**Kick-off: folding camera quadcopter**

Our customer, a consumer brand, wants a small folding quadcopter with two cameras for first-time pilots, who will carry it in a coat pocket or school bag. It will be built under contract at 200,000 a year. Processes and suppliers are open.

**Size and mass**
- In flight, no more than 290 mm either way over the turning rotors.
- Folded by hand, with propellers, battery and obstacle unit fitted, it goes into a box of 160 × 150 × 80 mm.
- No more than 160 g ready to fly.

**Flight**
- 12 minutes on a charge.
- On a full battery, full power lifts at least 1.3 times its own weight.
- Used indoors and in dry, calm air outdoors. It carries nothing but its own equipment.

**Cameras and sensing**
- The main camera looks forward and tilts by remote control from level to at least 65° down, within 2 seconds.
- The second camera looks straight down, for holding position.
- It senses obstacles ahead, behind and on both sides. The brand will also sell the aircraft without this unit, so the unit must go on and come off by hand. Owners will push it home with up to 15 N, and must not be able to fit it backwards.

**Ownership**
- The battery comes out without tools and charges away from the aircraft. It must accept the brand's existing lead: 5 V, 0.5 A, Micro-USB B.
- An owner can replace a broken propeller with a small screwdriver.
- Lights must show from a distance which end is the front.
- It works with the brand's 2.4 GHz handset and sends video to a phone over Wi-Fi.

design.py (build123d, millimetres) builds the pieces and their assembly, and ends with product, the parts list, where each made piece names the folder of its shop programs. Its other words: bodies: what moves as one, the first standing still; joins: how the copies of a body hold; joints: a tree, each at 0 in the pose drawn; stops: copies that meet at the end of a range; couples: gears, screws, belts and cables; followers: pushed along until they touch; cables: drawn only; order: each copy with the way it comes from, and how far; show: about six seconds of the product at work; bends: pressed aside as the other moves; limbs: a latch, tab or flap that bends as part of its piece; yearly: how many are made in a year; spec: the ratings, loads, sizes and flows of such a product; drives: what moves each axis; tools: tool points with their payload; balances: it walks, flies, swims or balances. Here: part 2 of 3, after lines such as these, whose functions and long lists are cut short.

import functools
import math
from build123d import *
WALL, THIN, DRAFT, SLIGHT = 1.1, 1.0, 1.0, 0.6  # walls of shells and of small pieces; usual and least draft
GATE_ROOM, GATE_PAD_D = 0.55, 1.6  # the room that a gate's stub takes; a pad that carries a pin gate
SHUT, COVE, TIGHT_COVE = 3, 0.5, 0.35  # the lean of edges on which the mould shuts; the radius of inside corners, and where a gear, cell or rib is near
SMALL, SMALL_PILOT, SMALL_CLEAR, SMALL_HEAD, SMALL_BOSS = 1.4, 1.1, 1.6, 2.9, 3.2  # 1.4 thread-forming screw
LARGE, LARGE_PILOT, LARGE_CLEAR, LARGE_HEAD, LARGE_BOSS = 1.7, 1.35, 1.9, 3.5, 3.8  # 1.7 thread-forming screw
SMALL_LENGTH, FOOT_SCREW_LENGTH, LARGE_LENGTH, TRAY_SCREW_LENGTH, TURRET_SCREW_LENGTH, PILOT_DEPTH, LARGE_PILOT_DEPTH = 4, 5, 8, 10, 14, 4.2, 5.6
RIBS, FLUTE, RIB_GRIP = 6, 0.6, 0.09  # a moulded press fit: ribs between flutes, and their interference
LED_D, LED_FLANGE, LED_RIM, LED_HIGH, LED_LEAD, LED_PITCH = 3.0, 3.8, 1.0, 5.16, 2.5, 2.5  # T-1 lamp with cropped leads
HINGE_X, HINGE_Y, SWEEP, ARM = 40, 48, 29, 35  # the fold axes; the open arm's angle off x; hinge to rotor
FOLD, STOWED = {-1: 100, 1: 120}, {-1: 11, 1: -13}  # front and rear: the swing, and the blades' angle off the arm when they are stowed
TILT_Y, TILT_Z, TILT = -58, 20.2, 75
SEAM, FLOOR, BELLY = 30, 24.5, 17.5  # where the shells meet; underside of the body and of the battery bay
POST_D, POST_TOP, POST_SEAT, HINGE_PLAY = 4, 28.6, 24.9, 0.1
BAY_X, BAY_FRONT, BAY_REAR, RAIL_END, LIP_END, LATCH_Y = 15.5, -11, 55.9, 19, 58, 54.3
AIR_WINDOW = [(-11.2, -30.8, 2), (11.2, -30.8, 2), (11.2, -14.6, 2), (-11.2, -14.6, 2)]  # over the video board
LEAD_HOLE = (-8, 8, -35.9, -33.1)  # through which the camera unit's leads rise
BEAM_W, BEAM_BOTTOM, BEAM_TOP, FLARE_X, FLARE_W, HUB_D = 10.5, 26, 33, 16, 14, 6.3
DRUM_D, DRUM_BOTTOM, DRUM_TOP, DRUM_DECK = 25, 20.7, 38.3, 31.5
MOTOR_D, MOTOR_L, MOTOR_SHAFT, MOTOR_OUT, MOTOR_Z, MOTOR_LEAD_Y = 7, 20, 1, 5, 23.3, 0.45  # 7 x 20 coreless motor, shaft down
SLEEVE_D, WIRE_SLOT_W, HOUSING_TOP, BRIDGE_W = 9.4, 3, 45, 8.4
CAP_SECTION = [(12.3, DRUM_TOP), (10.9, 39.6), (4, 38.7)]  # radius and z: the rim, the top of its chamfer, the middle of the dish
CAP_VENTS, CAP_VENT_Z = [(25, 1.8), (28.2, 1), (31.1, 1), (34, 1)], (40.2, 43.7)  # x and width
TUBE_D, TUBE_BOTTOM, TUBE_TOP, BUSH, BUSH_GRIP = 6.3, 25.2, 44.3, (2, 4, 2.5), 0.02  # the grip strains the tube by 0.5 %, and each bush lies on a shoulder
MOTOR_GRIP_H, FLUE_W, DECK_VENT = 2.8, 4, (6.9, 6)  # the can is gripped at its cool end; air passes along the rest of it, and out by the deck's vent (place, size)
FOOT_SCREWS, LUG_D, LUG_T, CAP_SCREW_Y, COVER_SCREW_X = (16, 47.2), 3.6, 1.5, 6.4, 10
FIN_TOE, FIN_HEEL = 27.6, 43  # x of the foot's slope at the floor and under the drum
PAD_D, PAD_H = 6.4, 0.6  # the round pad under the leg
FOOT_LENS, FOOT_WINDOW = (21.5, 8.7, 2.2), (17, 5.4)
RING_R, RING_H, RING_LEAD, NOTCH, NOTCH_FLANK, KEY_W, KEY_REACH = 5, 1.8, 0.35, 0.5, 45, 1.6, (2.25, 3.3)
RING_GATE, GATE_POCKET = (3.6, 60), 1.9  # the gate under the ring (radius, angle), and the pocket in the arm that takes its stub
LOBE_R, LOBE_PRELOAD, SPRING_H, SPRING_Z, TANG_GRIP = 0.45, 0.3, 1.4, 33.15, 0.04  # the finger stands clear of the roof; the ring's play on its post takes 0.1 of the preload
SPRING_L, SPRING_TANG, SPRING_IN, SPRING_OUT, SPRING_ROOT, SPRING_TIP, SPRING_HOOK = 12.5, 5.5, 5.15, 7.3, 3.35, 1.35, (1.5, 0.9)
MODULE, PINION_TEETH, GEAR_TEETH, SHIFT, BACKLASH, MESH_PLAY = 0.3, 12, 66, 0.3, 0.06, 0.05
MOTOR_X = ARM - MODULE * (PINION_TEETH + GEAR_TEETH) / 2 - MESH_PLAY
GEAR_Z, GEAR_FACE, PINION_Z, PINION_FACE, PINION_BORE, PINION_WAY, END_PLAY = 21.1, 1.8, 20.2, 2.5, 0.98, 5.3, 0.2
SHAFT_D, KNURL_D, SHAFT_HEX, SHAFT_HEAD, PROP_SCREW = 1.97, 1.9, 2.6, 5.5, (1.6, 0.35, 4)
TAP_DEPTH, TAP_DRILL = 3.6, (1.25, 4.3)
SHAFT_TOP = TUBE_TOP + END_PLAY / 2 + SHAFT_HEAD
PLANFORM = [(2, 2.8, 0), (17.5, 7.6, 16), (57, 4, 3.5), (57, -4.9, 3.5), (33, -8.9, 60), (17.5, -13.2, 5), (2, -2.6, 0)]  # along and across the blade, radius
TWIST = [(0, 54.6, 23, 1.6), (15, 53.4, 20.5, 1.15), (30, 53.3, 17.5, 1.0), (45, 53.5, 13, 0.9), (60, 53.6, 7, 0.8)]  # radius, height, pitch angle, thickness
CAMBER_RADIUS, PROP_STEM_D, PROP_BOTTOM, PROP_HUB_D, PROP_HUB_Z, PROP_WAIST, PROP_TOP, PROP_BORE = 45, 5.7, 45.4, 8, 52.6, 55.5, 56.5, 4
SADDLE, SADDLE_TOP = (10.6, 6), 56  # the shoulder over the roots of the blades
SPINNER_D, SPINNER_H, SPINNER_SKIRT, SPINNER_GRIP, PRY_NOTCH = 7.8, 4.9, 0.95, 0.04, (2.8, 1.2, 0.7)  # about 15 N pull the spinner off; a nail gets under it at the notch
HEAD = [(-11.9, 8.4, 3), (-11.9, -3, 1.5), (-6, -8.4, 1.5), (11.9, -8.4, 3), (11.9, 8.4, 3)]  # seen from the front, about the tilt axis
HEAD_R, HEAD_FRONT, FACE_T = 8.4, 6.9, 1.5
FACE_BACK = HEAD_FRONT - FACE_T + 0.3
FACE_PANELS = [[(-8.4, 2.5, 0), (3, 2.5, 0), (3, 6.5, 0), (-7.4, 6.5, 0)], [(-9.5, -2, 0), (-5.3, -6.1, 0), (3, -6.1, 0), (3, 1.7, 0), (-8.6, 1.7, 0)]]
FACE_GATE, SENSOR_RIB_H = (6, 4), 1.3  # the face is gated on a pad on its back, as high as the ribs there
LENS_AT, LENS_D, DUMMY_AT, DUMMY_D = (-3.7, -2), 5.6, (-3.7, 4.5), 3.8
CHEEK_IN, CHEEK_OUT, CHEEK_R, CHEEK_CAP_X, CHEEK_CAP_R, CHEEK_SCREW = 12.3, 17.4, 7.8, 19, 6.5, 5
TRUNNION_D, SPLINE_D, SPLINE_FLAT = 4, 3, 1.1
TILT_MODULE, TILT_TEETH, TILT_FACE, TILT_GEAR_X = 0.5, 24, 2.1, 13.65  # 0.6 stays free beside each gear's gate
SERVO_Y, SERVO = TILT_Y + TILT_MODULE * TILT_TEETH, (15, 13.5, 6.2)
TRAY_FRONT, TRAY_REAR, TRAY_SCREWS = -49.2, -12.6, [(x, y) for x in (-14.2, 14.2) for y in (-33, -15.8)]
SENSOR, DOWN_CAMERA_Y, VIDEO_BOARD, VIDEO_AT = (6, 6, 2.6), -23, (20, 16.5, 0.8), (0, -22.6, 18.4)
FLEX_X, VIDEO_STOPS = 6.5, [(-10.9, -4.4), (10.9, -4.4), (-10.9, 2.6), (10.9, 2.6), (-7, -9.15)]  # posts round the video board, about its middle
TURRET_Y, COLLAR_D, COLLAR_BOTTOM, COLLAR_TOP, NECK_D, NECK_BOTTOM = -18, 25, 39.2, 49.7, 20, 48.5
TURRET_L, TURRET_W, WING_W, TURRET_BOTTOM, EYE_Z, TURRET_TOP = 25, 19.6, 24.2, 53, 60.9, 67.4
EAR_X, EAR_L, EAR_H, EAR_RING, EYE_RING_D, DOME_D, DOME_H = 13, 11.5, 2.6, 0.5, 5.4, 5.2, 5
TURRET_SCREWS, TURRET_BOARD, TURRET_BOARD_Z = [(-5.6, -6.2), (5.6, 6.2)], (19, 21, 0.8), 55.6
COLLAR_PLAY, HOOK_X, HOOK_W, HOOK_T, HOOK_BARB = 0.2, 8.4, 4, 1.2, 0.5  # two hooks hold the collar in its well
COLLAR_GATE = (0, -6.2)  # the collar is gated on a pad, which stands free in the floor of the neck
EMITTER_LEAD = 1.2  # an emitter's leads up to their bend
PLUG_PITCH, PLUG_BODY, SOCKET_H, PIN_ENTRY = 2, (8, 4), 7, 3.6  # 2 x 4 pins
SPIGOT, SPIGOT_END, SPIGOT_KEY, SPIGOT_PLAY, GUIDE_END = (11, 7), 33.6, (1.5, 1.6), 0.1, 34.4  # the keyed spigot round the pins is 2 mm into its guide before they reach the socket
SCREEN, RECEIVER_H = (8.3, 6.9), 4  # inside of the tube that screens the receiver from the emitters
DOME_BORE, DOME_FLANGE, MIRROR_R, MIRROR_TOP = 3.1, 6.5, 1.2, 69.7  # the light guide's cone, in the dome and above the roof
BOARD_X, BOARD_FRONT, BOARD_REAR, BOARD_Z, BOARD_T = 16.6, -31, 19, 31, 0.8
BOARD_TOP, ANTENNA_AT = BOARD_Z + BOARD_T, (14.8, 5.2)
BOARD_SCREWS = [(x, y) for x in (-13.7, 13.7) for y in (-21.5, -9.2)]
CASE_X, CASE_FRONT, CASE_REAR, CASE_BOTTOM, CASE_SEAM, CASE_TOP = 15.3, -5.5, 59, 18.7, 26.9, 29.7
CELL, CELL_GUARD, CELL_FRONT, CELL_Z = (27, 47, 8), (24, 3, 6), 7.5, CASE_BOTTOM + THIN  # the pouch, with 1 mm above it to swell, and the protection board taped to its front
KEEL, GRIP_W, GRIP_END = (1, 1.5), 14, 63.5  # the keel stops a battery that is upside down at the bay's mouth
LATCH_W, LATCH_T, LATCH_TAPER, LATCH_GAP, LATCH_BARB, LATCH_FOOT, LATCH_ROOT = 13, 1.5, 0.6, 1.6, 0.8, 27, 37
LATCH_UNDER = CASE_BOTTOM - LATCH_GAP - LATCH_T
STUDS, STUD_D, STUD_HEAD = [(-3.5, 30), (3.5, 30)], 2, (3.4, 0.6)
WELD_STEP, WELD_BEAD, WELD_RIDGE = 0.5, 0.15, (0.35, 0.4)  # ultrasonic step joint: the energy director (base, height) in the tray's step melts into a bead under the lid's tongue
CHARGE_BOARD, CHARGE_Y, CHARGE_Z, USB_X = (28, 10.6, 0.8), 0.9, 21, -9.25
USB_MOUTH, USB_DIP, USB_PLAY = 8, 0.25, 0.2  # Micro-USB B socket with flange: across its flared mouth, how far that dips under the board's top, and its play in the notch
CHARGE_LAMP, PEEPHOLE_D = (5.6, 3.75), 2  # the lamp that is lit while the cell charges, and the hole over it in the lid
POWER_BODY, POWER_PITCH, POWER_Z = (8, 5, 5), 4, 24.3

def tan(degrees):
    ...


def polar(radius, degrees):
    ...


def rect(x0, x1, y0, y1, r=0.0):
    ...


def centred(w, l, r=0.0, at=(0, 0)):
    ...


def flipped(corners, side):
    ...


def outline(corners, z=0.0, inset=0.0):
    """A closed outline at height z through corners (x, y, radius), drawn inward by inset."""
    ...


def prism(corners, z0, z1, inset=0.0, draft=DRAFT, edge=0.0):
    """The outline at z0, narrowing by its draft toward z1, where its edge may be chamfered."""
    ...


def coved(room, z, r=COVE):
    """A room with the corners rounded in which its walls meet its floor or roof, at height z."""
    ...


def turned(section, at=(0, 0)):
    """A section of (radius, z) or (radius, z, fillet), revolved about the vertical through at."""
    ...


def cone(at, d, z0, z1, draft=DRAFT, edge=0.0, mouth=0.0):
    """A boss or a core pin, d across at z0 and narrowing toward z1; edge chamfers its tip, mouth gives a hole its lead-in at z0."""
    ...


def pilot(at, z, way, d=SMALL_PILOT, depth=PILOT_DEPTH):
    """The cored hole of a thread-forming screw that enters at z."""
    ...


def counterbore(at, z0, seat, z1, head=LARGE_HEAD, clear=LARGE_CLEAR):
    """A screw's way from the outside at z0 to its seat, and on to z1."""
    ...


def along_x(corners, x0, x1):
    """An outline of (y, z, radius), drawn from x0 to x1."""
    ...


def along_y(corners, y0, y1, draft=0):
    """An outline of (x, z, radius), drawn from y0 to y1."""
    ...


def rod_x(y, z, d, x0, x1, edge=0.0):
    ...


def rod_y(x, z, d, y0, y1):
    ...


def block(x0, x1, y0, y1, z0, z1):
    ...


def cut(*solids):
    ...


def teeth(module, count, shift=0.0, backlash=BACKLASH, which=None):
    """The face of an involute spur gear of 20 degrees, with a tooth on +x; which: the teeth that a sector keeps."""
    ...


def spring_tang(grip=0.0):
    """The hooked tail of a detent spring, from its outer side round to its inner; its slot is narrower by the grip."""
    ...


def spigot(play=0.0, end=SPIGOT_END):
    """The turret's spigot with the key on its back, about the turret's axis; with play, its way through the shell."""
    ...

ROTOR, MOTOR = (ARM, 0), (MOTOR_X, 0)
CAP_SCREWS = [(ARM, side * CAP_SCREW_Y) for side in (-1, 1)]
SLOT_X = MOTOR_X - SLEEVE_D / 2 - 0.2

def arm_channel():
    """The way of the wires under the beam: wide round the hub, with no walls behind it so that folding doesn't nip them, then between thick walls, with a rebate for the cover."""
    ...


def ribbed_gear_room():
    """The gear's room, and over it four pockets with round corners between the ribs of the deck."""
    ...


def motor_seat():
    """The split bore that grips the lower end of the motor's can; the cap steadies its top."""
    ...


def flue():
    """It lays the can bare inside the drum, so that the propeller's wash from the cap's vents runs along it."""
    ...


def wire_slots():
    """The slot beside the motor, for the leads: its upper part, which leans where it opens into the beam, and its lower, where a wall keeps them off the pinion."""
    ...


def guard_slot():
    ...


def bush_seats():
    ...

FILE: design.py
def make_arm():
    half = BEAM_W / 2
    with BuildPart() as arm:
        # The beam, flaring into the drum
        beam = [(-half, -half, half), (FLARE_X + 3, -half, 18), (ARM - 8, -FLARE_W / 2 - 0.7, 0), (ARM - 8, FLARE_W / 2 + 0.7, 0), (FLARE_X + 3, half, 18), (-half, half, half)]
        add(prism(beam, BEAM_BOTTOM, BEAM_TOP, edge=0.6))
        add([cone(ROTOR, DRUM_D, BEAM_BOTTOM, z) for z in (DRUM_BOTTOM, DRUM_TOP)])
        cut(arm_channel(), ribbed_gear_room(), coved(cone(ROTOR, DRUM_D - 2.3, DRUM_TOP, DRUM_DECK, SLIGHT), DRUM_DECK))
        # Motor sleeve and shaft tube
        add([cone(MOTOR, SLEEVE_D + 0.1, DRUM_DECK - 0.4, z) for z in (DRUM_BOTTOM, DRUM_TOP)])
        add([cone(ROTOR, TUBE_D, DRUM_DECK - 0.5, z, SLIGHT) for z in (TUBE_BOTTOM, TUBE_TOP)])
        # Hub, keys for the detent ring, and screw bosses
        add([cone((0, 0), HUB_D, BEAM_TOP - 0.5, BEAM_BOTTOM), cone((COVER_SCREW_X, 0), SMALL_BOSS, BEAM_TOP - 0.5, BEAM_BOTTOM + 2.2)])
        add([prism(flipped(rect(*KEY_REACH, -KEY_W / 2, KEY_W / 2), side), BEAM_TOP - 0.3, BEAM_TOP + RING_H - 0.3, draft=0, edge=0.2) for side in (-1, 1)])
        add(cone((FOOT_SCREWS[0], 0), SMALL_BOSS + 0.3, BEAM_TOP - 0.5, DRUM_BOTTOM))
        add([cone((FOOT_SCREWS[1], 0), SMALL_BOSS, BEAM_BOTTOM, DRUM_BOTTOM), cone((FOOT_SCREWS[1], 0), SMALL_BOSS, BEAM_BOTTOM, DRUM_DECK)])
        add(cone((FOOT_SCREWS[1] - 0.4, 0), SMALL_BOSS - 0.4, DRUM_DECK - 0.5, DRUM_BOTTOM))
        # Seats for motor and bushes, room for the gears, and the holes
        cut(motor_seat(), *wire_slots(), flue(), cone((ARM + DECK_VENT[0], 0), DECK_VENT[1], DRUM_DECK - THIN, DRUM_DECK, 0))
        cut(cone(MOTOR, PINION_WAY, DRUM_BOTTOM, MOTOR_Z), cone(ROTOR, MODULE * GEAR_TEETH + 1.2, DRUM_BOTTOM, MOTOR_Z, 0) & block(0, ARM, -7, 7, 0, MOTOR_Z), *bush_seats())
        cut(cone((0, 0), POST_D + 0.4, BEAM_BOTTOM, BEAM_TOP, mouth=0.2), guard_slot())
        cut(*(cone(polar(way * RING_GATE[0], RING_GATE[1]), GATE_POCKET, BEAM_TOP, BEAM_TOP - GATE_ROOM) for way in (-1, 1)))
        cut(*(pilot((x, 0), DRUM_BOTTOM, 1) for x in FOOT_SCREWS), pilot((COVER_SCREW_X, 0), BEAM_BOTTOM + 2.2, 1, depth=3.8))
        cut(*(cone(at, SMALL_CLEAR, DRUM_DECK - THIN, DRUM_DECK, 0) for at in CAP_SCREWS))
    return arm.part


def make_arm_cover():  # it also props the beam's wall at the stop
    half, at = BEAM_W / 2 - THIN - 0.13, (COVER_SCREW_X, 0)
    with BuildPart() as cover:
        add(prism(rect(1.8, FOOT_SCREWS[0] + 1, -half, half, 0.3), BEAM_BOTTOM, BEAM_BOTTOM + THIN))
        add(cone(at, SMALL_HEAD + 2, BEAM_BOTTOM + 0.5, BEAM_BOTTOM + 2.2))
        cut(cone((0, 0), HUB_D + 0.2, BEAM_BOTTOM, BEAM_TOP, 0), cone((FOOT_SCREWS[0], 0), SMALL_BOSS + 0.4, BEAM_BOTTOM, BEAM_TOP, 0))
        cut(counterbore(at, BEAM_BOTTOM, BEAM_BOTTOM + 1.2, BEAM_BOTTOM + 2.2, SMALL_HEAD, SMALL_CLEAR))
    return cover.part


def notch(z, wider=0.0):
    """The outline of the ring's notch on +y: its flanks touch the lobe's tip when that has sunk in by the notch's depth."""
    apex = RING_R - NOTCH + LOBE_R * (1 - math.hypot(1, tan(NOTCH_FLANK)))
    floor, mouth = ((y - apex) / tan(NOTCH_FLANK) for y in (RING_R - NOTCH - 0.05, RING_R + 0.3))
    return outline([(side * x, apex + x * tan(NOTCH_FLANK), 0) for side, x in ((-1, floor), (1, floor), (1, mouth), (-1, mouth))], z, -wider)


def make_detent_ring():  # notches for the open and both folded positions, mirrored both ways, so that one ring serves every arm, either way round on its keys, gate down
    r, lead = RING_R, RING_LEAD
    with BuildPart() as ring:
        add(turned([(0, 0), (r - lead, 0), (r, lead), (r, RING_H - lead), (r - lead, RING_H), (0, RING_H)]))
        flared = Solid.make_loft([notch(0, lead), notch(lead), notch(RING_H - lead), notch(RING_H, lead)], ruled=True)  # the lobe's lead-in, with the arm open
        plain = Solid.extrude(Face(notch(0)), (0, 0, RING_H))
        for half in (0, 180):
            cut(flared.rotate(Axis.Z, half), *(plain.rotate(Axis.Z, half + way * swing) for swing in FOLD.values() for way in (-1, 1)))
        cut(cone((0, 0), POST_D + 0.15, RING_H, 0, 0, mouth=COVE), prism(centred(2 * KEY_REACH[1] + 0.2, KEY_W + 0.06), 0, RING_H, draft=0))
    return ring.part


def make_detent_spring():  # a tapered finger, drawn free: its lobe stands in the ring by its preload
    apex = RING_R - NOTCH - LOBE_PRELOAD + LOBE_R * (1 - math.hypot(1, tan(NOTCH_FLANK)))
    half = (SPRING_IN - apex) / tan(NOTCH_FLANK)
    lobe = [(-half, SPRING_IN, 0), (0, apex, LOBE_R), (half, SPRING_IN, 0), (half, SPRING_IN + SPRING_TIP, 0)]
    with BuildPart() as spring:
        add(prism([(-SPRING_L, SPRING_OUT - SPRING_ROOT, 0), *lobe, *spring_tang()], 0, SPRING_H, draft=0))
    return spring.part


def cap_room():
    inner = TUBE_D / 2 - 0.03
    return prism(rect(MOTOR_X, ARM + inner, -inner, inner)[:1] + rect(MOTOR_X, ARM + inner, -inner, inner, inner)[1:3] + [(MOTOR_X, inner, 0)], DRUM_TOP - 1, HOUSING_TOP - THIN, draft=SLIGHT).fuse(
        cone(MOTOR, MOTOR_D + 0.2, DRUM_TOP - 1, HOUSING_TOP - THIN, SLIGHT))


def cap_vents(side):
    return [along_y(rect(x - w / 2, x + w / 2, *CAP_VENT_Z), side * 6, side * 2.5) for x, w in CAP_VENTS]


def cap_wire_slot():
    return prism(rect(SLOT_X - 1, MOTOR_X - 2, -WIRE_SLOT_W / 2, WIRE_SLOT_W / 2), DRUM_TOP - 1, HOUSING_TOP - THIN, -0.25, SHUT)


def make_pod_cap():  # a dished lid, and the vented housing that bridges from the motor to the rotor shaft
    rim, crest, dish = CAP_SECTION
    half = BRIDGE_W / 2
    with BuildPart() as cap:
        add(turned([(0, dish[1] - THIN), (dish[0], dish[1] - THIN), (crest[0] - 0.9, crest[1] - THIN - 0.1), (crest[0] - 0.9, DRUM_TOP), rim, (rim[0], DRUM_TOP + 0.4), crest, dish, (0, dish[1])], ROTOR))
        add(prism([(MOTOR_X, -half, 0), (ARM + half, -half, half), (ARM + half, half, half), (MOTOR_X, half, 0)], DRUM_TOP, HOUSING_TOP, edge=0.5))
        add(cone(MOTOR, SLEEVE_D - 0.15, DRUM_TOP, HOUSING_TOP, SLIGHT, edge=0.5))
        add([cone(at, SMALL_BOSS, dish[1] - 0.3, DRUM_DECK, SLIGHT, edge=0.2) for at in CAP_SCREWS])
        cut(cap_room(), cap_wire_slot(), *cap_vents(1), *cap_vents(-1), cone(MOTOR, SLEEVE_D + 0.1, DRUM_TOP - 2, DRUM_TOP, 0))
        add([prism(rect(MOTOR_X - 1.2, MOTOR_X + 1.2, side * 2.3, side * 3.8), HOUSING_TOP - 0.6, MOTOR_Z + MOTOR_L + 0.15) for side in (-1, 1)])  # they keep the motor down
        cut(cone(ROTOR, TUBE_D - 0.2, HOUSING_TOP - 2, HOUSING_TOP, 0), cone(MOTOR, 1, HOUSING_TOP - 2, HOUSING_TOP, 0), *(pilot(at, DRUM_DECK, 1) for at in CAP_SCREWS))
    return cap.part


FOOT_TOP = DRUM_BOTTOM - THIN
SLOPE = math.degrees(math.atan2(FOOT_TOP, FIN_HEEL - FIN_TOE))
ON_SLOPE = Location(((FIN_TOE + FIN_HEEL) / 2, 0, FOOT_TOP / 2)) * Rot(0, 180 - SLOPE, 0)  # z points out of the foot's slope


def fin(inset):
    """Leg and fin of the foot."""
    half = SLEEVE_D / 2 - 0.1
    leg = prism([(MOTOR_X - half, -half, half), (ARM + DRUM_D / 2, -half, 0), (ARM + DRUM_D / 2, half, 0), (MOTOR_X - half, half, half)], DRUM_BOTTOM, PAD_H + inset, inset, SLIGHT, edge=0.9 - 0.6 * inset)
    return leg - block(-30, 30, -8, 8, -inset, 30).moved(ON_SLOPE)


def foot_window(beyond=0.3):
    return prism(centred(*FOOT_WINDOW, FOOT_WINDOW[1] / 2), -THIN - beyond, beyond, draft=0).moved(ON_SLOPE)


def lead_ramp():
    """It leads the lamp's wires from the leg up to the slot in the arm."""
    inside = MOTOR_X - SLEEVE_D / 2 + THIN + 0.1
    return along_y([(inside - 0.85, DRUM_BOTTOM, 0), (inside + 0.5, DRUM_BOTTOM, 0), (inside + 0.5, DRUM_BOTTOM - 1.9, 0)], -0.95, 0.95)


def make_foot():  # the floor of the drum, with its hollow fin and two screw lugs
    seat = DRUM_BOTTOM - LUG_T
    with BuildPart() as foot:
        add([fin(0), cone(ROTOR, DRUM_D - 0.2, DRUM_BOTTOM, FOOT_TOP, edge=0.3), cone(MOTOR, PAD_D, PAD_H + 0.3, 0, edge=0.3)])
        add([prism(rect(FOOT_SCREWS[0] - LUG_D / 2, MOTOR_X, -LUG_D / 2, LUG_D / 2, LUG_D / 2), DRUM_BOTTOM, seat), cone((FOOT_SCREWS[1], 0), LUG_D + 0.2, DRUM_BOTTOM, seat)])
        cut(fin(THIN), foot_window(), lead_ramp(), *(cone((x, 0), SMALL_CLEAR, seat, DRUM_BOTTOM, 0) for x in FOOT_SCREWS))
    return foot.part


def make_foot_lens():
    with BuildPart() as lens:
        long, wide, high = FOOT_LENS
        add(prism(centred(long, wide, 1.5), 0, high + 1) & along_y([(-long, -1, 0), (long, -1, 0), (long, high - 2.2, 0), (0, high + 0.7, 130), (-long, high - 2.2, 0)], -wide, wide))
        add(prism(centred(*FOOT_WINDOW, FOOT_WINDOW[1] / 2), 0, -0.5, 0.08, 0))
        add(cone((0, 0), LED_D + 2.15, -0.5, LED_RIM - LED_HIGH - 0.1, SLIGHT))  # the lamp's socket
        cut(cone((0, 0), LED_D + 0.1, LED_RIM - LED_HIGH - 0.1, 0, SLIGHT, mouth=0.15))
    return lens.part


def make_rotor_gear():
    hub_top, web = TUBE_BOTTOM - END_PLAY / 2 - GEAR_Z, 0.9
    with BuildPart() as gear:
        extrude(teeth(MODULE, GEAR_TEETH, -SHIFT), GEAR_FACE, dir=(0, 0, 1))
        cut(cone((0, 0), MODULE * GEAR_TEETH - 2.9, GEAR_FACE, web))
        add(cone((0, 0), BUSH[1], 0.5, hub_top, edge=0.2))
        with PolarLocations(CAP_SCREW_Y - 0.4, 6, 90):  # the driver reaches the cap's screws through these
            Cylinder(1.9, 4 * GEAR_FACE, mode=Mode.SUBTRACT)
        cut(cone((0, 0), KNURL_D - 0.06, hub_top, 0, 0, mouth=0.15))
    return gear.part


def make_rotor_shaft():  # knurled under the gear; the hexagon drives the propeller
    neck, head = TUBE_BOTTOM - END_PLAY / 2, SHAFT_TOP - SHAFT_HEAD
    with BuildPart() as shaft:
        add(turned([(0, GEAR_Z), (KNURL_D / 2 - 0.2, GEAR_Z), (KNURL_D / 2, GEAR_Z + 0.3), (KNURL_D / 2, neck - 0.1), (SHAFT_D / 2, neck), (SHAFT_D / 2, head), (0, head)]))
        with BuildSketch(Plane.XY.offset(head)):
            RegularPolygon(SHAFT_HEX / 2, 6, major_radius=False)
        extrude(amount=SHAFT_HEAD)
        thread, drill, floor = PROP_SCREW[0] / 2, TAP_DRILL[0] / 2, SHAFT_TOP - TAP_DRILL[1]
        cut(turned([(0, SHAFT_TOP), (thread, SHAFT_TOP), (thread, SHAFT_TOP - TAP_DEPTH), (drill, SHAFT_TOP - TAP_DEPTH), (drill, floor), (0, floor - drill * tan(31))]))
    return shaft.part


def blade_sheet(hand, below=None):
    """The twisted, cambered sheet from which a blade is trimmed; with below, all that lies under its middle down to that height, with leaning sides."""
    sections = []
    for r, high, angle, thick in TWIST:
        across = (-18 + r / 6, -2.5, 11 - r / 10)
        skin = lambda lift: [Vector(r, hand * y, high + y * tan(angle) - y * y / (2 * CAMBER_RADIUS) + lift * t / 2) for y, t in zip(across, (0.75, thick, 0.7))]
        top = skin(1 if below is None else 0)
        under = Edge.make_three_point_arc(*skin(-1)[::-1]) if below is None else Edge.make_line((r, top[2].Y + hand, below), (r, top[0].Y - hand, below))
        sections.append(Wire([Edge.make_three_point_arc(*top), Edge.make_line(top[2], under @ 0), under, Edge.make_line(under @ 1, top[0])]))
    return Solid.make_loft(sections)


def make_propeller(hand=1):
    """Hand 1 turns anticlockwise, seen from above."""
    with BuildPart() as prop:
        blade = blade_sheet(hand) & prism([(x, hand * y, r) for x, y, r in PLANFORM], 40, 60, draft=0)
        add(turned([(0, PROP_BOTTOM), (PROP_STEM_D / 2 - 0.1, PROP_BOTTOM), (PROP_STEM_D / 2, PROP_HUB_Z - 1.4), (PROP_HUB_D / 2, PROP_HUB_Z), (PROP_HUB_D / 2, PROP_WAIST),
                    (SPINNER_D / 2, PROP_TOP), (0, PROP_TOP)]))
        saddle = prism(rect(0.5, SADDLE[0] / 2, -SADDLE[1] / 2, SADDLE[1] / 2, 2.2), PROP_HUB_Z - 1, SADDLE_TOP, edge=0.2) - blade_sheet(hand, PROP_BOTTOM)
        add([blade, blade.rotate(Axis.Z, 180)])
        add([saddle, saddle.rotate(Axis.Z, 180)])
        wide, deep, high = PRY_NOTCH
        cut(prism(rect(-wide / 2, wide / 2, -PROP_HUB_D, deep - SPINNER_D / 2), PROP_TOP, PROP_TOP - high, draft=3))
        cut(prism([(*polar(SHAFT_HEX / math.sqrt(3), 60 * k), 0) for k in range(6)], SHAFT_TOP, PROP_BOTTOM, -0.02, -SLIGHT))
        cut(cone((0, 0), SHAFT_HEX, PROP_BOTTOM, PROP_BOTTOM + 1, 0, mouth=0.45), propeller_bore())
    return prop.part


def propeller_bore():
    """The seat of the spinner's stem, and under it the screw's counterbore (DIN 974, 3.9 across) and hole."""
    r, seat, hole = PROP_BORE / 2, SHAFT_TOP + WALL, PROP_SCREW[0] / 2 + 0.1
    return turned([(0, PROP_TOP), (r + 0.1, PROP_TOP), (r, PROP_TOP - 0.1), (r, PROP_TOP - 3), (r - 0.05, seat), (hole, seat), (hole, SHAFT_TOP), (0, SHAFT_TOP)])


def make_clockwise_propeller():
    return make_propeller(-1)


def make_spinner():
    r, boss = SPINNER_D / 2, PROP_BORE / 2 + 0.05
    with BuildPart() as spinner:
        add(turned([(0, 0), (r, 0), (r - 0.09, SPINNER_H, r - 0.1), (0, SPINNER_H)]))
        cut(turned([(boss, 0), (r - SPINNER_SKIRT, 0), (r - SPINNER_SKIRT - 0.05, 1.8), (boss + 0.05, 2.9)]))
        add(cone((0, 0), PROP_BORE + SPINNER_GRIP, 0, -3, 0, edge=0.3))  # the stem is fluted, and its ribs bite into the propeller
        cut(*(cone(polar(boss, 360 * k / RIBS), FLUTE, -3, 0, 0) for k in range(RIBS)))
        cut(cone((0, 0), PROP_BORE - 2.2, -3, SPINNER_H - 1.6))
    return spinner.part


# ---------------------------------------------------------------- Camera unit
ON_HEAD = Location((0, TILT_Y, TILT_Z), (90, 0, 0))  # the head's frame: z looks forward, y is up
TRAY_BOTTOM = TILT_Z - CHEEK_R
CHEEK_SCREWS = [(side * (CHEEK_IN + CHEEK_OUT) / 2, TILT_Y - CHEEK_SCREW) for side in (-1, 1)]
SERVO_X = -CHEEK_IN + 0.4  # the face of the servo's case
TRAY_SEAT = TILT_Z - THIN


def head_room(inset):
    """The inside of the camera's housing, with the step on which its face sits."""
    body = prism(HEAD, HEAD_FRONT, -HEAD_R, inset + 0.4, SLIGHT)
    return (body & rod_x(0, 0, 2 * (HEAD_R - inset), -15, 15).fuse(block(-15, 15, -HEAD_R + inset, HEAD_R - inset, 0, 10))).fuse(prism(HEAD, HEAD_FRONT, FACE_BACK, inset + 0.1, 0))


def flex_window():
    """It runs from the back right round to the underside, so that the flex has a straight way from the axis at every tilt."""
    return prism(rect(FLEX_X - 2.3, FLEX_X + 2.3, -HEAD_R - 1, 2.5, 0.5), 0, -HEAD_R - 1, draft=-DRAFT)


def sensor_ribs(at, z, way):
    """Two ribs that clock a camera module by its square holder."""
    gap = SENSOR[1] / 2 + 0.05
    return [prism(rect(at[0] - 1.5, at[0] + 2.5, at[1] + side * gap, at[1] + side * (gap + THIN)), z, z + way * SENSOR_RIB_H, edge=0.25) for side in (-1, 1)]


def make_camera_housing():
    with BuildPart() as housing:
        add([prism(HEAD, 0, HEAD_FRONT, draft=SLIGHT, edge=0.3), prism(HEAD, 0, -HEAD_R - 1, draft=SLIGHT) & rod_x(0, 0, 2 * HEAD_R - 0.02, -15, 15)])
        add([rod_x(0, 0, TRUNNION_D, side * 11, side * TILT_GEAR_X, edge=0.2) for side in (-1, 1)])
        add(rod_x(0, 0, SPLINE_D, -11, -TILT_GEAR_X - TILT_FACE, edge=0.3) - block(-20, -TILT_GEAR_X, -3, 3, SPLINE_FLAT, 3))
        cut(head_room(THIN), flex_window())
    return housing.part


def make_camera_face():  # two sunken panels, with the lens and its dummy
    front = FACE_BACK + FACE_T
    with BuildPart() as face:
        add(prism(HEAD, FACE_BACK, front, THIN + 0.17, 0, edge=0.3))
        add([*sensor_ribs(LENS_AT, FACE_BACK, -1), cone(FACE_GATE, GATE_PAD_D, FACE_BACK, FACE_BACK - SENSOR_RIB_H)])
        cut(*(prism(panel, front, front - 0.4, draft=10) for panel in FACE_PANELS))
        cut(cone(LENS_AT, LENS_D + 0.08, FACE_BACK, front, 0), cone(DUMMY_AT, 2.06, FACE_BACK, front, 0))
    return face.part


def make_dummy_lens():
    with BuildPart() as lens:
        add(turned([(0, -1.1), (0.85, -1.1), (1, -0.9), (1, 0), (DUMMY_D / 2, 0), (DUMMY_D / 2, 0.45), (0.8, 0.8, 2), (0, 0.8)]))
    return lens.part


def tilt_gear(which):
    """A flat carries the torque, ribs in the bore grip, and the cheek keeps the gear on its shaft."""
    with BuildPart() as gear:
        extrude(teeth(TILT_MODULE, TILT_TEETH, 0, 0.1, which), TILT_FACE, dir=(0, 0, 1))
        add(cone((0, 0), SPLINE_D + 2, 0, TILT_FACE, 0))
        cut(cone((0, 0), SPLINE_D - RIB_GRIP, 0, TILT_FACE, 0) - block(-3, -SPLINE_FLAT + 0.01, -3, 3, -1, 4))
        cut(*(cone(polar(SPLINE_D / 2 - RIB_GRIP, 360 * (k + 0.5) / RIBS), FLUTE, 0, TILT_FACE, 0) for k in range(-2, 2)))
    return gear.part


def make_tilt_pinion():
    return tilt_gear(None)


def make_tilt_sector():
    return tilt_gear(range(-6, 2))


def cheek_profile(front, rear, r):
    return [(front - r, TILT_Z - r, r), (rear + r, TILT_Z - r, r), (rear + r, TILT_Z + r, r), (front - r, TILT_Z + r, r)]


def cradle(way):
    """The outside of the tray (way -1) or of its lid (way 1): two cheeks, and the box between and behind them."""
    far = TILT_Z + way * (CHEEK_R + 1)
    solids = [prism(rect(-CHEEK_OUT + 0.2, CHEEK_OUT - 0.2, TRAY_FRONT, TRAY_REAR, 2), TILT_Z, FLOOR if way > 0 else TRAY_BOTTOM + 0.2, edge=0.5)]
    for side in (-1, 1):
        solids.append(along_x(cheek_profile(TILT_Y, SERVO_Y, CHEEK_R), -20, 20) & prism(flipped(rect(CHEEK_IN, CHEEK_OUT, -70, -30), side), TILT_Z, far, draft=SLIGHT))
        solids.append(rod_x(TILT_Y, TILT_Z, 2 * CHEEK_CAP_R, side * (CHEEK_OUT - 0.5), side * (CHEEK_CAP_X + 1)) & prism(rect(-CHEEK_CAP_X, CHEEK_CAP_X, -70, -30), TILT_Z, far))
    return solids

def cradle_rooms(way):
    """The rooms in the tray or its lid: for the gears, the trunnions and the electronics."""
    far, floor = TILT_Z + way * CHEEK_R, FLOOR - WALL if way > 0 else TRAY_BOTTOM + 1.3
    pocket = lambda corners, draft=DRAFT: coved(prism(corners, TILT_Z, floor, draft=draft), floor)
    rooms = [pocket(rect(-CHEEK_IN + 0.05, CHEEK_IN - 0.05, TRAY_FRONT - 1, -35), SHUT), pocket(rect(-CHEEK_OUT + 1.3, CHEEK_OUT - 1.3, -36.9, TRAY_REAR - WALL, 1))]
    for side in (-1, 1):
        gears = (along_x(cheek_profile(TILT_Y, SERVO_Y, CHEEK_R - THIN), -20, 20) & prism(flipped(rect(CHEEK_IN + THIN, CHEEK_OUT - THIN, TILT_Y - 2.7, -30), side), TILT_Z, far, draft=SLIGHT)).solid()
        rooms.append(gears.fillet(TIGHT_COVE, [edge for edge in gears.edges() if abs((edge @ 0.5).Z - TILT_Z) > 0.1]))
        rooms.append(pocket(flipped(rect(CHEEK_IN + THIN + 0.05, CHEEK_OUT - 1.35, SERVO_Y, -35), side)))
        rooms.append(rod_x(TILT_Y, TILT_Z, TRUNNION_D + 0.2, side * 11, side * (CHEEK_IN + 1.5)))
    return rooms + [rod_x(SERVO_Y, TILT_Z, SPLINE_D + 1.4, -11, -CHEEK_IN - 1.5)]


def tray_screw_ways():
    return [counterbore(at, TRAY_BOTTOM, TRAY_SEAT, TILT_Z) for at in TRAY_SCREWS]


def make_camera_tray():
    floor = TRAY_BOTTOM + 1.3
    with BuildPart() as tray:
        add(cradle(-1))
        cut(*cradle_rooms(-1))
        # Screw tubes, the servo's bed, the pins under the video board, vents and the downward lens
        add([cone(at, LARGE_HEAD + 2.3, floor - 0.3, TILT_Z, SLIGHT) for at in TRAY_SCREWS])
        add([prism(rect(x, x + WALL, TRAY_FRONT + 0.6, -37), floor - 0.3, TILT_Z - SERVO[2] / 2, draft=SLIGHT) for x in (SERVO_X + 2, SERVO_X + SERVO[0] - 3)])
        add(prism(rect(SERVO_X + SERVO[0] + 0.1, SERVO_X + SERVO[0] + 1.3, TRAY_FRONT + 0.6, -42), floor - 0.3, TILT_Z - 1, draft=SLIGHT))
        add([cone((x, VIDEO_AT[1] + y), 2, floor - 0.3, VIDEO_AT[2]) for x in (-8.3, 8.3) for y in (-6.5, 6.5)])
        add([cone((x, VIDEO_AT[1] + y), 1.7, floor - 0.3, VIDEO_AT[2] + 1, SLIGHT, edge=0.3) for x, y in VIDEO_STOPS])
        add([prism(rect(x - 0.5, x + 0.5, VIDEO_AT[1] + VIDEO_BOARD[1] / 2 + 0.05, TRAY_REAR - 0.6), floor - 0.3, VIDEO_AT[2] + 1, draft=SLIGHT, edge=0.2) for x in (-5, 5)])
        add([rib.moved(Pos(0, DOWN_CAMERA_Y) * Rot(0, 0, 90)) for rib in sensor_ribs((0, 0), floor, 1)])
        cut(*(prism(centred(4.4, 1.2, 0.6, (x, DOWN_CAMERA_Y + y)), TRAY_BOTTOM, floor, draft=0) for x in (-7.5, 7.5) for y in (-3, 0, 3)))
        cut(cone((0, DOWN_CAMERA_Y), LENS_D + 0.08, TRAY_BOTTOM, floor, 0), *tray_screw_ways(), *(pilot(at, TILT_Z, -1, depth=3.8) for at in CHEEK_SCREWS))
    return tray.part


def cheek_screw_ways():
    return [counterbore(at, TILT_Z + CHEEK_R, TILT_Z + THIN, TILT_Z, SMALL_HEAD, SMALL_CLEAR) for at in CHEEK_SCREWS]


def make_camera_lid():
    with BuildPart() as lid:
        add(cradle(1))
        cut(*cradle_rooms(1))
        add([cone(at, LARGE_BOSS + 0.8, FLOOR - 0.6, TILT_Z) for at in TRAY_SCREWS])
        x, y = TRAY_SCREWS[-1]
        add([prism(flipped(rect(x, CHEEK_OUT - THIN, y, TRAY_REAR - 0.8), side), FLOOR - 0.6, TILT_Z, draft=0) for side in (-1, 1)])  # the rear bosses fill their corners
        cut(prism(AIR_WINDOW, FLOOR - WALL, FLOOR, draft=0))
        cut(prism(rect(*LEAD_HOLE, 1), FLOOR - WALL, FLOOR, draft=0), *(cone(at, LARGE_CLEAR + 0.1, TILT_Z, FLOOR, SLIGHT) for at in TRAY_SCREWS), *cheek_screw_ways())
    return lid.part


# ---------------------------------------------------------------- Turret
PLUG_WAY = centred(PLUG_BODY[0] + 1, PLUG_BODY[1] + 1, 0.5)
EYES = [(0, WALL - TURRET_L / 2, 0), (EAR_X, 0, 90), (0, TURRET_L / 2 - WALL, 180), (-EAR_X, 0, 270)]  # x and y of each emitter's tip, and its turn from the nose


def hook_width():
    """The hooks taper toward their barbs."""
    foot = COLLAR_BOTTOM - 4
    return prism(centred(COLLAR_D, HOOK_W - 0.4), foot, NECK_BOTTOM + 1, draft=-SHUT)


def hook_windows():
    """The openings in the collar's top through which the barbs are moulded; the neck covers them."""
    top, foot = NECK_BOTTOM + 0.5, COLLAR_BOTTOM - WALL + 0.05
    face = [(HOOK_X - (top - foot) * tan(SLIGHT), top, 0), (HOOK_X, foot, 0), (HOOK_X + HOOK_BARB, foot - HOOK_BARB, 0), (NECK_D / 2, foot - HOOK_BARB, 0), (NECK_D / 2, top, 0)]
    return [along_y(flipped(face, side), -HOOK_W, HOOK_W) & hook_width() & cone((0, 0), NECK_D - 0.2, top, foot - 1, SHUT) for side in (-1, 1)]


def make_turret_collar():
    r, under, foot = (COLLAR_D - COLLAR_PLAY) / 2, NECK_BOTTOM - WALL, COLLAR_BOTTOM - WALL - HOOK_BARB - 0.2
    with BuildPart() as collar:
        add(turned([(r - THIN, COLLAR_BOTTOM), (r, COLLAR_BOTTOM), (r - 0.11, COLLAR_TOP, 0.3), (r - 1.2, COLLAR_TOP), (r - 1.25, NECK_BOTTOM), (0, NECK_BOTTOM), (0, under), (r - 1.14, under)]))
        # The hooks: their barbs slope at 45 degrees, so that a pull of some newtons frees the turret, which weighs 0.08 N
        hook = [(HOOK_X - HOOK_T - 0.1, under + 0.3, 0), (HOOK_X + HOOK_BARB, under + 0.3, 0), (HOOK_X + HOOK_BARB, foot, 0), (HOOK_X - 0.3, foot - 1.3, 0), (HOOK_X - HOOK_T + 0.05, foot - 1.3, 0)]
        add([along_y(flipped(hook, side), -HOOK_W, HOOK_W) & hook_width() for side in (-1, 1)])
        add(cone(COLLAR_GATE, GATE_PAD_D, NECK_BOTTOM, COLLAR_TOP))
        add(spigot())  # it guards the pins, and takes the knocks on the turret
        cut(plug_room(), *(cone(at, LARGE_CLEAR, under, NECK_BOTTOM, 0) for at in TURRET_SCREWS), *hook_windows())
    return collar.part


def plug_room():
    """The inside of the spigot, which passes over the socket."""
    return prism(centred(PLUG_BODY[0] + 0.6, PLUG_BODY[1] + 0.6, 0.3), SPIGOT_END, NECK_BOTTOM, draft=SLIGHT)


def side_eyes():
    """The apertures in the ears, half in the base and half in the cap."""
    return rod_x(0, EYE_Z, LED_D + 0.1, -15, 15)


def flange_room():  # for the flanges of the side emitters
    return rod_x(0, EYE_Z, LED_FLANGE + 0.2, 3.9 - EAR_X, EAR_X - 3.9)


def face_panel(inset, y0, y1):
    """The panel on the turret's front and back. Its lower half is a tongue of the cap that drops into a notch of the base."""
    return Plane.XZ * prism(rect(-TURRET_W / 2 + 1.1, TURRET_W / 2 - 1.1, TURRET_BOTTOM + 2.2, TURRET_TOP - 1.1, 1.9), -y0, -y1, inset, 0)


def panel_notches():
    """The notches in the base for the panels' tongues. Their sides lean, and run out into the line round each panel."""
    half, foot = TURRET_W / 2 - 1.05, TURRET_BOTTOM + 2.15
    side = [(half - 0.05, foot, 1.8), (half - 0.05 + (EYE_Z - foot) * tan(SHUT), EYE_Z, 0)]
    return [along_y(side + flipped(side[::-1], -1), way * 10, way * 15) for way in (-1, 1)]


def base_shape(inset):
    side = [(WING_W / 2 - 0.1, TURRET_BOTTOM, 3.6), (WING_W / 2 + 0.04, EYE_Z + 3, 0)]
    return (Plane.XZ * prism(side + flipped(side[::-1], -1), -15, 15, inset, 0)) & prism(centred(30, TURRET_L), EYE_Z, TURRET_BOTTOM - 1, inset, SLIGHT)


def neck(inset):
    return cone((0, 0), NECK_D - 2 * inset, TURRET_BOTTOM + 2, NECK_BOTTOM + inset)


def ear_rings(way):
    """The rings round the side apertures: their upper (way 1) or lower half."""
    return prism(centred(2 * (EAR_X + EAR_RING), EYE_RING_D + 1), EYE_Z, EYE_Z + way * 5) & rod_x(0, EYE_Z, EYE_RING_D - 0.4, -15, 15)


def make_turret_base():
    with BuildPart() as base:
        add([base_shape(0), neck(0)])
        add(ear_rings(-1))
        cut(base_shape(WALL), neck(WALL), side_eyes(), *panel_notches())
        add([cone(at, LARGE_BOSS + 0.4, NECK_BOTTOM + 0.5, TURRET_BOARD_Z) & neck(0.3).fuse(base_shape(0.3)) for at in TURRET_SCREWS])
        add([cone((-x, y * 1.45), 2, TURRET_BOTTOM + 0.5, TURRET_BOARD_Z) for x, y in TURRET_SCREWS])
        cut(prism(PLUG_WAY, NECK_BOTTOM, NECK_BOTTOM + WALL, draft=0), *(cone(at, LARGE_CLEAR + 0.1, TURRET_BOARD_Z, NECK_BOTTOM, SLIGHT) for at in TURRET_SCREWS))
        cut(cone(COLLAR_GATE, GATE_PAD_D + 0.6, NECK_BOTTOM, NECK_BOTTOM + WALL, 0))
    return base.part


def cap_shape(inset):
    section = [(-TURRET_W / 2 - 0.04, EYE_Z - 3, 0), (TURRET_W / 2 + 0.04, EYE_Z - 3, 0), (TURRET_W / 2 - 0.1, TURRET_TOP - 2, 1), (TURRET_W / 2 - 2.2, TURRET_TOP, 1)]
    return (Plane.XZ * prism(section + flipped(section[:1:-1], -1), -15, 15, inset, 0)) & prism(centred(30, TURRET_L), EYE_Z, TURRET_TOP + 1, inset, SLIGHT)


def end_eye(side):
    """The aperture in the turret's front or back."""
    return Plane.XZ * cone((0, EYE_Z), LED_D, -side * (TURRET_L / 2 + 0.4), -side * (TURRET_L / 2 - WALL - 0.2), mouth=0.35)


def tongue_room(grown=0.0):
    return prism(centred(TURRET_W - 2, TURRET_L - 2 * WALL), EYE_Z, TURRET_BOTTOM, -grown, -DRAFT)


def make_turret_cap():  # wings and ears, a panel with an aperture on each face, and the hole for the dome
    with BuildPart() as cap:
        add([cap_shape(0), prism(centred(WING_W, TURRET_L), EYE_Z, EYE_Z + THIN, draft=SLIGHT)])
        add([prism(centred(2 * EAR_X, EAR_L, 3), EYE_Z, EYE_Z + EAR_H, edge=0.3), ear_rings(1)])
        cut(cap_shape(WALL), side_eyes(), flange_room(), cone((0, 0), DOME_D + 0.1, TURRET_TOP - WALL, TURRET_TOP, 0, mouth=0.15))
        for side in (-1, 1):
            face = side * TURRET_L / 2
            add(face_panel(0, face - side * WALL, face + side * 0.15))
            add(rod_y(0, EYE_Z, EYE_RING_D, face - side * 0.5, face + side * 0.4))
            cut((face_panel(-0.3, face - side * 0.22, face + side) - face_panel(0.1, 0, 2 * face)) & block(-15, 15, -15, 15, EYE_Z, TURRET_TOP))
            cut(end_eye(side))
        cut(tongue_room())
        add([cone(at, LARGE_BOSS, TURRET_TOP - 0.5, TURRET_BOARD_Z + TURRET_BOARD[2]) for at in TURRET_SCREWS])
        cut(*(pilot(at, TURRET_BOARD_Z + TURRET_BOARD[2], 1, LARGE_PILOT, 9) for at in TURRET_SCREWS))
        # The screen stands on the board round the receiver, which so sees nothing but the light guide
        screen, foot = centred(*SCREEN, 2), TURRET_BOARD_Z + TURRET_BOARD[2]
        add(prism(screen, foot, TURRET_TOP - WALL, -THIN, -SLIGHT) - prism(screen, foot, TURRET_TOP - WALL, draft=SLIGHT))
    return cap.part


def make_receiver_dome():
    r, top, bore = DOME_D / 2, WALL + DOME_H, DOME_BORE / 2
    with BuildPart() as dome:
        add(turned([(bore, -THIN), (DOME_FLANGE / 2, -THIN), (DOME_FLANGE / 2, 0), (r, 0), (r - 0.07, top, r - 0.1), (0, top), (0, top - 1.05), (bore - 0.08, top - 1.05, r - 1.2), (bore, 0.5)]))
    return dome.part


def make_light_guide():  # echoes come in level from all round; the polished cone in its top turns them down onto the receiver
    r, seat, foot = DOME_BORE / 2, TURRET_TOP - WALL - THIN, TURRET_BOARD_Z + TURRET_BOARD[2] + RECEIVER_H + 0.3
    with BuildPart() as guide:
        add(turned([(0, foot), (r - 0.05, foot), (r, seat - THIN), (r + 0.6, seat - THIN), (r + 0.6, seat), (r - 0.05, seat),
                    (r - 0.13, MIRROR_TOP), (MIRROR_R, MIRROR_TOP), (0, MIRROR_TOP - MIRROR_R)]))
    return guide.part


# ---------------------------------------------------------------- Battery
CASE, CASE_EDGE = rect(-CASE_X - 0.1, CASE_X + 0.1, CASE_FRONT, CASE_REAR, 1.2), 0.4
CASE_ROOM = [(x, y, THIN + COVE) for x, y, _ in CASE]
CHARGE_TOP = CHARGE_Z + CHARGE_BOARD[2]
LATCH_LIFT = round(math.degrees(math.atan2(LATCH_GAP, CASE_REAR - (CASE_SEAM - CASE_BOTTOM) * tan(DRAFT) - CASE_EDGE - LATCH_ROOT)), 1)  # until the tongue lies against the case's floor


def case_ports():
    """Notches for the power socket and for the flared mouth of the USB socket."""
    ports = ((0, POWER_BODY[0] + 0.05, CHARGE_TOP), (USB_X, USB_MOUTH + USB_PLAY, CHARGE_TOP - USB_DIP))
    return [prism(rect(x - w / 2, x + w / 2, CASE_FRONT - 1, CASE_FRONT + 1.6), foot - 0.2, CASE_SEAM, draft=-SHUT) for x, w, foot in ports]


def energy_director(z):
    """The ridge all round the tray's step, at which the weld begins to melt."""
    (base, high), middle = WELD_RIDGE, 0.78 * THIN
    lean = math.degrees(math.atan2(base / 2 - 0.02, high))
    return prism(CASE, z, z + high, middle - base / 2, lean) - prism(CASE, z, z + high, middle + base / 2, -lean)


def make_battery_tray(as_moulded=False):  # its floor is shut under the whole cell
    front, under, (head_d, head_h) = CHARGE_Y + CHARGE_BOARD[1] / 2 + 0.15, CASE_BOTTOM - LATCH_T, STUD_HEAD
    step = CASE_SEAM - WELD_STEP - as_moulded * WELD_BEAD
    with BuildPart() as tray:
        add(prism(CASE, CASE_SEAM, CASE_BOTTOM, edge=CASE_EDGE))
        cut(coved(prism(CASE_ROOM, CASE_SEAM, CELL_Z, THIN), CELL_Z, TIGHT_COVE), prism(CASE, CASE_SEAM, step, THIN / 2, 0))
        if as_moulded:
            add(energy_director(step))
        cut(*case_ports())
        # A wall between cell and charge board that takes the push of the USB plug, and the board's pins
        add(block(0.7 - CASE_X, CASE_X - 0.7, front, front + 0.9, CELL_Z - 0.3, CHARGE_TOP))
        add([cone((x, CHARGE_Y + y), 2.2, CELL_Z - 0.3, CHARGE_Z) for x in (-10, 10) for y in (-3, 3)])
        # The keel, and the two studs that are staked over the latch's foot
        add(prism(rect(-KEEL[0] / 2, KEEL[0] / 2, CASE_FRONT + 0.7, LATCH_FOOT - GATE_ROOM), CASE_BOTTOM, CASE_BOTTOM - KEEL[1]))
        for at in STUDS:
            add(cone(at, STUD_D, CASE_BOTTOM, under - head_h * (head_d / STUD_D) ** 2, 0, edge=0.2) if as_moulded
                else [cone(at, STUD_D, CASE_BOTTOM, under, 0), cone(at, head_d, under, under - head_h, 0)])
    return tray.part


def latch_back():
    """The latch's upper face, from its pad to its foot."""
    top = CASE_BOTTOM - LATCH_GAP
    return [(GRIP_END + 0.5, top, 0), (LATCH_Y, top, 0), (LATCH_ROOT - 0.8, top + LATCH_TAPER, 0.8), (LATCH_ROOT - 2, CASE_BOTTOM, 0)]


def make_battery_latch():  # a foot, a cranked and tapered tongue, the barb that catches on the bridge, and a ribbed pad for the thumb
    under, tip, foot = LATCH_UNDER, LATCH_Y - 0.2, CASE_BOTTOM - LATCH_T
    barb = [(tip - 4, under, 0), (tip - 1, under - LATCH_BARB, 0), (tip, under - LATCH_BARB, 0), (tip, under, 0)]
    section = [(LATCH_FOOT, CASE_BOTTOM, 0), (LATCH_FOOT, foot, 0), (LATCH_ROOT - 4.2, foot, 0.5), (LATCH_ROOT - 1.8, under, 1.5), *barb, (GRIP_END + 0.5, under, 0), *latch_back()]
    with BuildPart() as latch:
        add(along_x(section, -LATCH_W, LATCH_W) & prism(rect(-LATCH_W / 2, LATCH_W / 2, LATCH_FOOT + 0.1, GRIP_END, 1.5), CASE_BOTTOM, under - 1, draft=SLIGHT))
        add([prism(centred(LATCH_W - 3, 1, 0.4, (0, GRIP_END - back)), under, under - 0.4, edge=0.2) for back in (1, 3)])
        cut(*(cone(at, STUD_D + 0.1, CASE_BOTTOM, foot, 0, mouth=0.2) for at in STUDS))
    return latch.part


def grip_outline():
    return rect(-GRIP_W / 2, GRIP_W / 2, CASE_REAR - 3, GRIP_END, 1.5)


def make_battery_lid():  # its tongue locates it in the tray's step, and is welded to it all round; the front wall, which the gate feeds, is the thickest
    room = [(x, max(y, CASE_FRONT + THIN / 2), r) for x, y, r in CASE]
    with BuildPart() as lid:
        add(prism(CASE, CASE_SEAM, CASE_TOP, edge=CASE_EDGE))
        add([prism(grip_outline(), CASE_TOP - THIN, CASE_TOP), prism(centred(GRIP_W - 2, 1.1, 0.5, (0, GRIP_END - 0.7)), CASE_TOP, CASE_TOP + 0.8, edge=0.3)])
        add(prism(CASE, CASE_SEAM, CASE_SEAM - WELD_STEP, THIN / 2 + 0.04, 0))
        cut(prism(room, CASE_SEAM, CASE_TOP - THIN, THIN), prism(room, CASE_SEAM, CASE_SEAM - 1, THIN, 0), *case_ports())
        cut(cone(CHARGE_LAMP, PEEPHOLE_D, CASE_TOP - THIN, CASE_TOP, 0))
    return lid.part


# ---------------------------------------------------------------- Boards
SOCKET_PITCH, SOCKET_L, SOCKET_H_LOW = 1.2, 4.5, 1.6  # Molex Pico-EZmate wire-to-board connectors
# What plugs in where: poles, x, y, and the direction in which the wires leave
SOCKETS = {"front left": (4, -12, -28, 270), "front right": (4, 12, -28, 270), "rear right": (4, 12.5, 14.8, 0), "rear left": (4, -12.5, 14.8, 180),
           "video": (3, 3.9, -28, 270), "servo": (3, -3.9, -28, 270), "left lamp": (2, -13.6, -15, 180), "right lamp": (2, 13.6, -15, 0)}
POWER_Y, BAROMETER_AT, BAROMETER_H = CASE_FRONT - POWER_BODY[1] / 2, (0, 15.5), 1.25
FOAM, FOAM_CORNER, FOAM_Y = (8, 5.6, 4), 0.8, 16.3  # stuck on a tube under the deck, which presses it on the barometer
FOAM_SQUEEZED = BOARD_TOP + BAROMETER_H + 0.7 * FOAM[2]


def bare_board(w, l, at, thickness, holes=(), d=SMALL_CLEAR):
    with BuildPart() as board:
        with BuildSketch():
            with Locations(at):
                RectangleRounded(w, l, 1)
            if holes:
                with Locations(*holes):
                    Circle(d / 2, mode=Mode.SUBTRACT)
        extrude(amount=thickness)
    return board.part


def make_flight_board():
    return bare_board(2 * BOARD_X, BOARD_REAR - BOARD_FRONT, (0, (BOARD_REAR + BOARD_FRONT) / 2), BOARD_T, BOARD_SCREWS)


def make_turret_board():
    return bare_board(*TURRET_BOARD[:2], (0, 0), TURRET_BOARD[2], TURRET_SCREWS, LARGE_CLEAR)


def make_charge_board():
    return bare_board(*CHARGE_BOARD[:2], (0, 0), CHARGE_BOARD[2])


def make_barometer_foam():
    with BuildPart() as foam:
        with BuildSketch():
            RectangleRounded(*FOAM[:2], FOAM_CORNER)
        extrude(amount=FOAM[2])
    return foam.part


# ---------------------------------------------------------------- Bought parts
def pan_screw(d, length, head_d, head_h, point):
    """A pan-head screw with a cross recess."""
    with BuildPart() as screw:
        add(turned([(0, -length), (d / 2 - point[0], -length), (d / 2, point[1] - length), (d / 2, 0), (head_d / 2, 0), (head_d / 2, head_h, head_h / 2), (0, head_h)]))
        cut(*(prism(centred(w, l), head_h, head_h / 2, draft=8) for w, l in ((head_d / 2, d / 4), (d / 4, head_d / 2))))
    return screw.part


def make_small_screw(length=SMALL_LENGTH):
    return pan_screw(SMALL, length, 2.7, 1.16, (0.55, 1.12))


def make_foot_screw():
    return make_small_screw(FOOT_SCREW_LENGTH)


def make_large_screw(length=LARGE_LENGTH):
    return pan_screw(LARGE, length, 3.2, 1.41, (0.7, 1.36))


def make_tray_screw():
    return make_large_screw(TRAY_SCREW_LENGTH)


def make_turret_screw():
    return make_large_screw(TURRET_SCREW_LENGTH)


def make_propeller_screw():
    return pan_screw(PROP_SCREW[0], PROP_SCREW[2], 3.2, 1.3, (0.2, 0.2))


def make_led(lead=LED_LEAD, drop=0.0):
    """A 3 mm lamp; with drop, its leads are bent toward -y."""
    with BuildPart() as led:
        add(turned([(0, 0), (LED_FLANGE / 2, 0), (LED_FLANGE / 2, LED_RIM), (LED_D / 2, LED_RIM), (LED_D / 2, LED_HIGH, LED_D / 2 - 0.05), (0, LED_HIGH)]))
        for x in (-LED_PITCH / 2, LED_PITCH / 2):
            add(block(x - 0.25, x + 0.25, -0.25, 0.25, -lead, 0))
            if drop:
                add(block(x - 0.25, x + 0.25, -drop, 0, -lead, 0.5 - lead))
    return led.part


def make_emitter():
    return make_led(EMITTER_LEAD, EYE_Z - TURRET_BOARD_Z - TURRET_BOARD[2])


def make_motor_can():
    r = MOTOR_D / 2
    with BuildPart() as can:
        add(turned([(0.53, -0.5), (1.25, -0.5), (1.25, 0), (r, 0, 0.4), (r, MOTOR_L), (r - 0.5, MOTOR_L), (r - 0.5, MOTOR_L - 0.4), (0, MOTOR_L - 0.4), (0, MOTOR_L - 2), (0.53, MOTOR_L - 2)]))
        for y in (-MOTOR_LEAD_Y, MOTOR_LEAD_Y):  # the leads, folded over the rim
            add(along_y([(-1, MOTOR_L - 0.5, 0), (-1, MOTOR_L + 0.6, 0.4), (-r - 0.7, MOTOR_L + 0.6, 0.6), (-r - 0.7, MOTOR_L - 1.5, 0), (-r - 0.1, MOTOR_L - 1.5, 0), (-r - 0.1, MOTOR_L + 0.03, 0),
                         (-1.6, MOTOR_L + 0.03, 0), (-1.6, MOTOR_L - 0.5, 0)], y - 0.3, y + 0.3))
    return can.part


def make_motor_shaft():
    with BuildPart() as shaft:
        add(cone((0, 0), MOTOR_SHAFT, MOTOR_L - 2.1, -MOTOR_OUT, 0, edge=0.1))
    return shaft.part


def make_motor_pinion():
    with BuildPart() as pinion:
        extrude(teeth(MODULE, PINION_TEETH, SHIFT), PINION_FACE, dir=(0, 0, 1))
        cut(cone((0, 0), PINION_BORE, PINION_FACE, 0, 0, mouth=0.15))
    return pinion.part


def make_bush():
    with BuildPart() as bush:
        Cylinder(BUSH[1] / 2, BUSH[2], align=(Align.CENTER, Align.CENTER, Align.MIN))
        Hole(BUSH[0] / 2)
        chamfer(bush.edges().filter_by(GeomType.CIRCLE), 0.15)
    return bush.part


def make_servo_case():
    """About its output axis, which points to -z from the face of the case."""
    long, wide, thick = SERVO
    with BuildPart() as case:
        add(prism(rect(-thick / 2, wide - thick / 2, -thick / 2, thick / 2, 0.8), 0, long, draft=0))
        add(cone((0, 0), SPLINE_D + 1.2, 0, -1.4, 0))
        cut(cone((0, 0), SPLINE_D + 0.08, -1.4, 3, 0))
    return case.part


def make_servo_output():
    with BuildPart() as output:
        add(cone((0, 0), SPLINE_D, 2.95, -TILT_GEAR_X - TILT_FACE - SERVO_X, 0, edge=0.3))
        cut(block(-3, -SPLINE_FLAT, -3, 3, -6, -TILT_GEAR_X - SERVO_X))
    return output.part


def make_camera_module():
    """The sensor's holder lies under z = 0, the lens barrel above it."""
    with BuildPart() as module:
        Box(*SENSOR, align=(Align.CENTER, Align.CENTER, Align.MAX))
        add(turned([(0, 0), (LENS_D / 2, 0), (LENS_D / 2, 1.25), (LENS_D / 2 - 0.6, 1.25), (1.5, 0.8), (0.7, 1.1, 2), (0, 1.1)]))
    return module.part


def make_video_board():
    with BuildPart() as board:
        add(prism(centred(*VIDEO_BOARD[:2], 0.8), 0, VIDEO_BOARD[2], draft=0))
        add([block(-8, 1, -2, 7, VIDEO_BOARD[2], 2.4), block(3, 8, 1, 6, VIDEO_BOARD[2], 1.7), block(3.5, 9.5, -8, -5, VIDEO_BOARD[2], 1.8), block(-3, 3, 5, 8, -1, 0)])  # shield, flash and flex sockets
    return board.part


def make_cell():
    with BuildPart() as cell:
        Box(*CELL, align=(Align.CENTER, Align.CENTER, Align.MIN))
        fillet(cell.edges().filter_by(Axis.Y), 2)
        wide, long, high = CELL_GUARD
        add(block(-wide / 2, wide / 2, -CELL[1] / 2 - long, -CELL[1] / 2, CELL[2] - high - 0.7, CELL[2] - 0.7))
    return cell.part
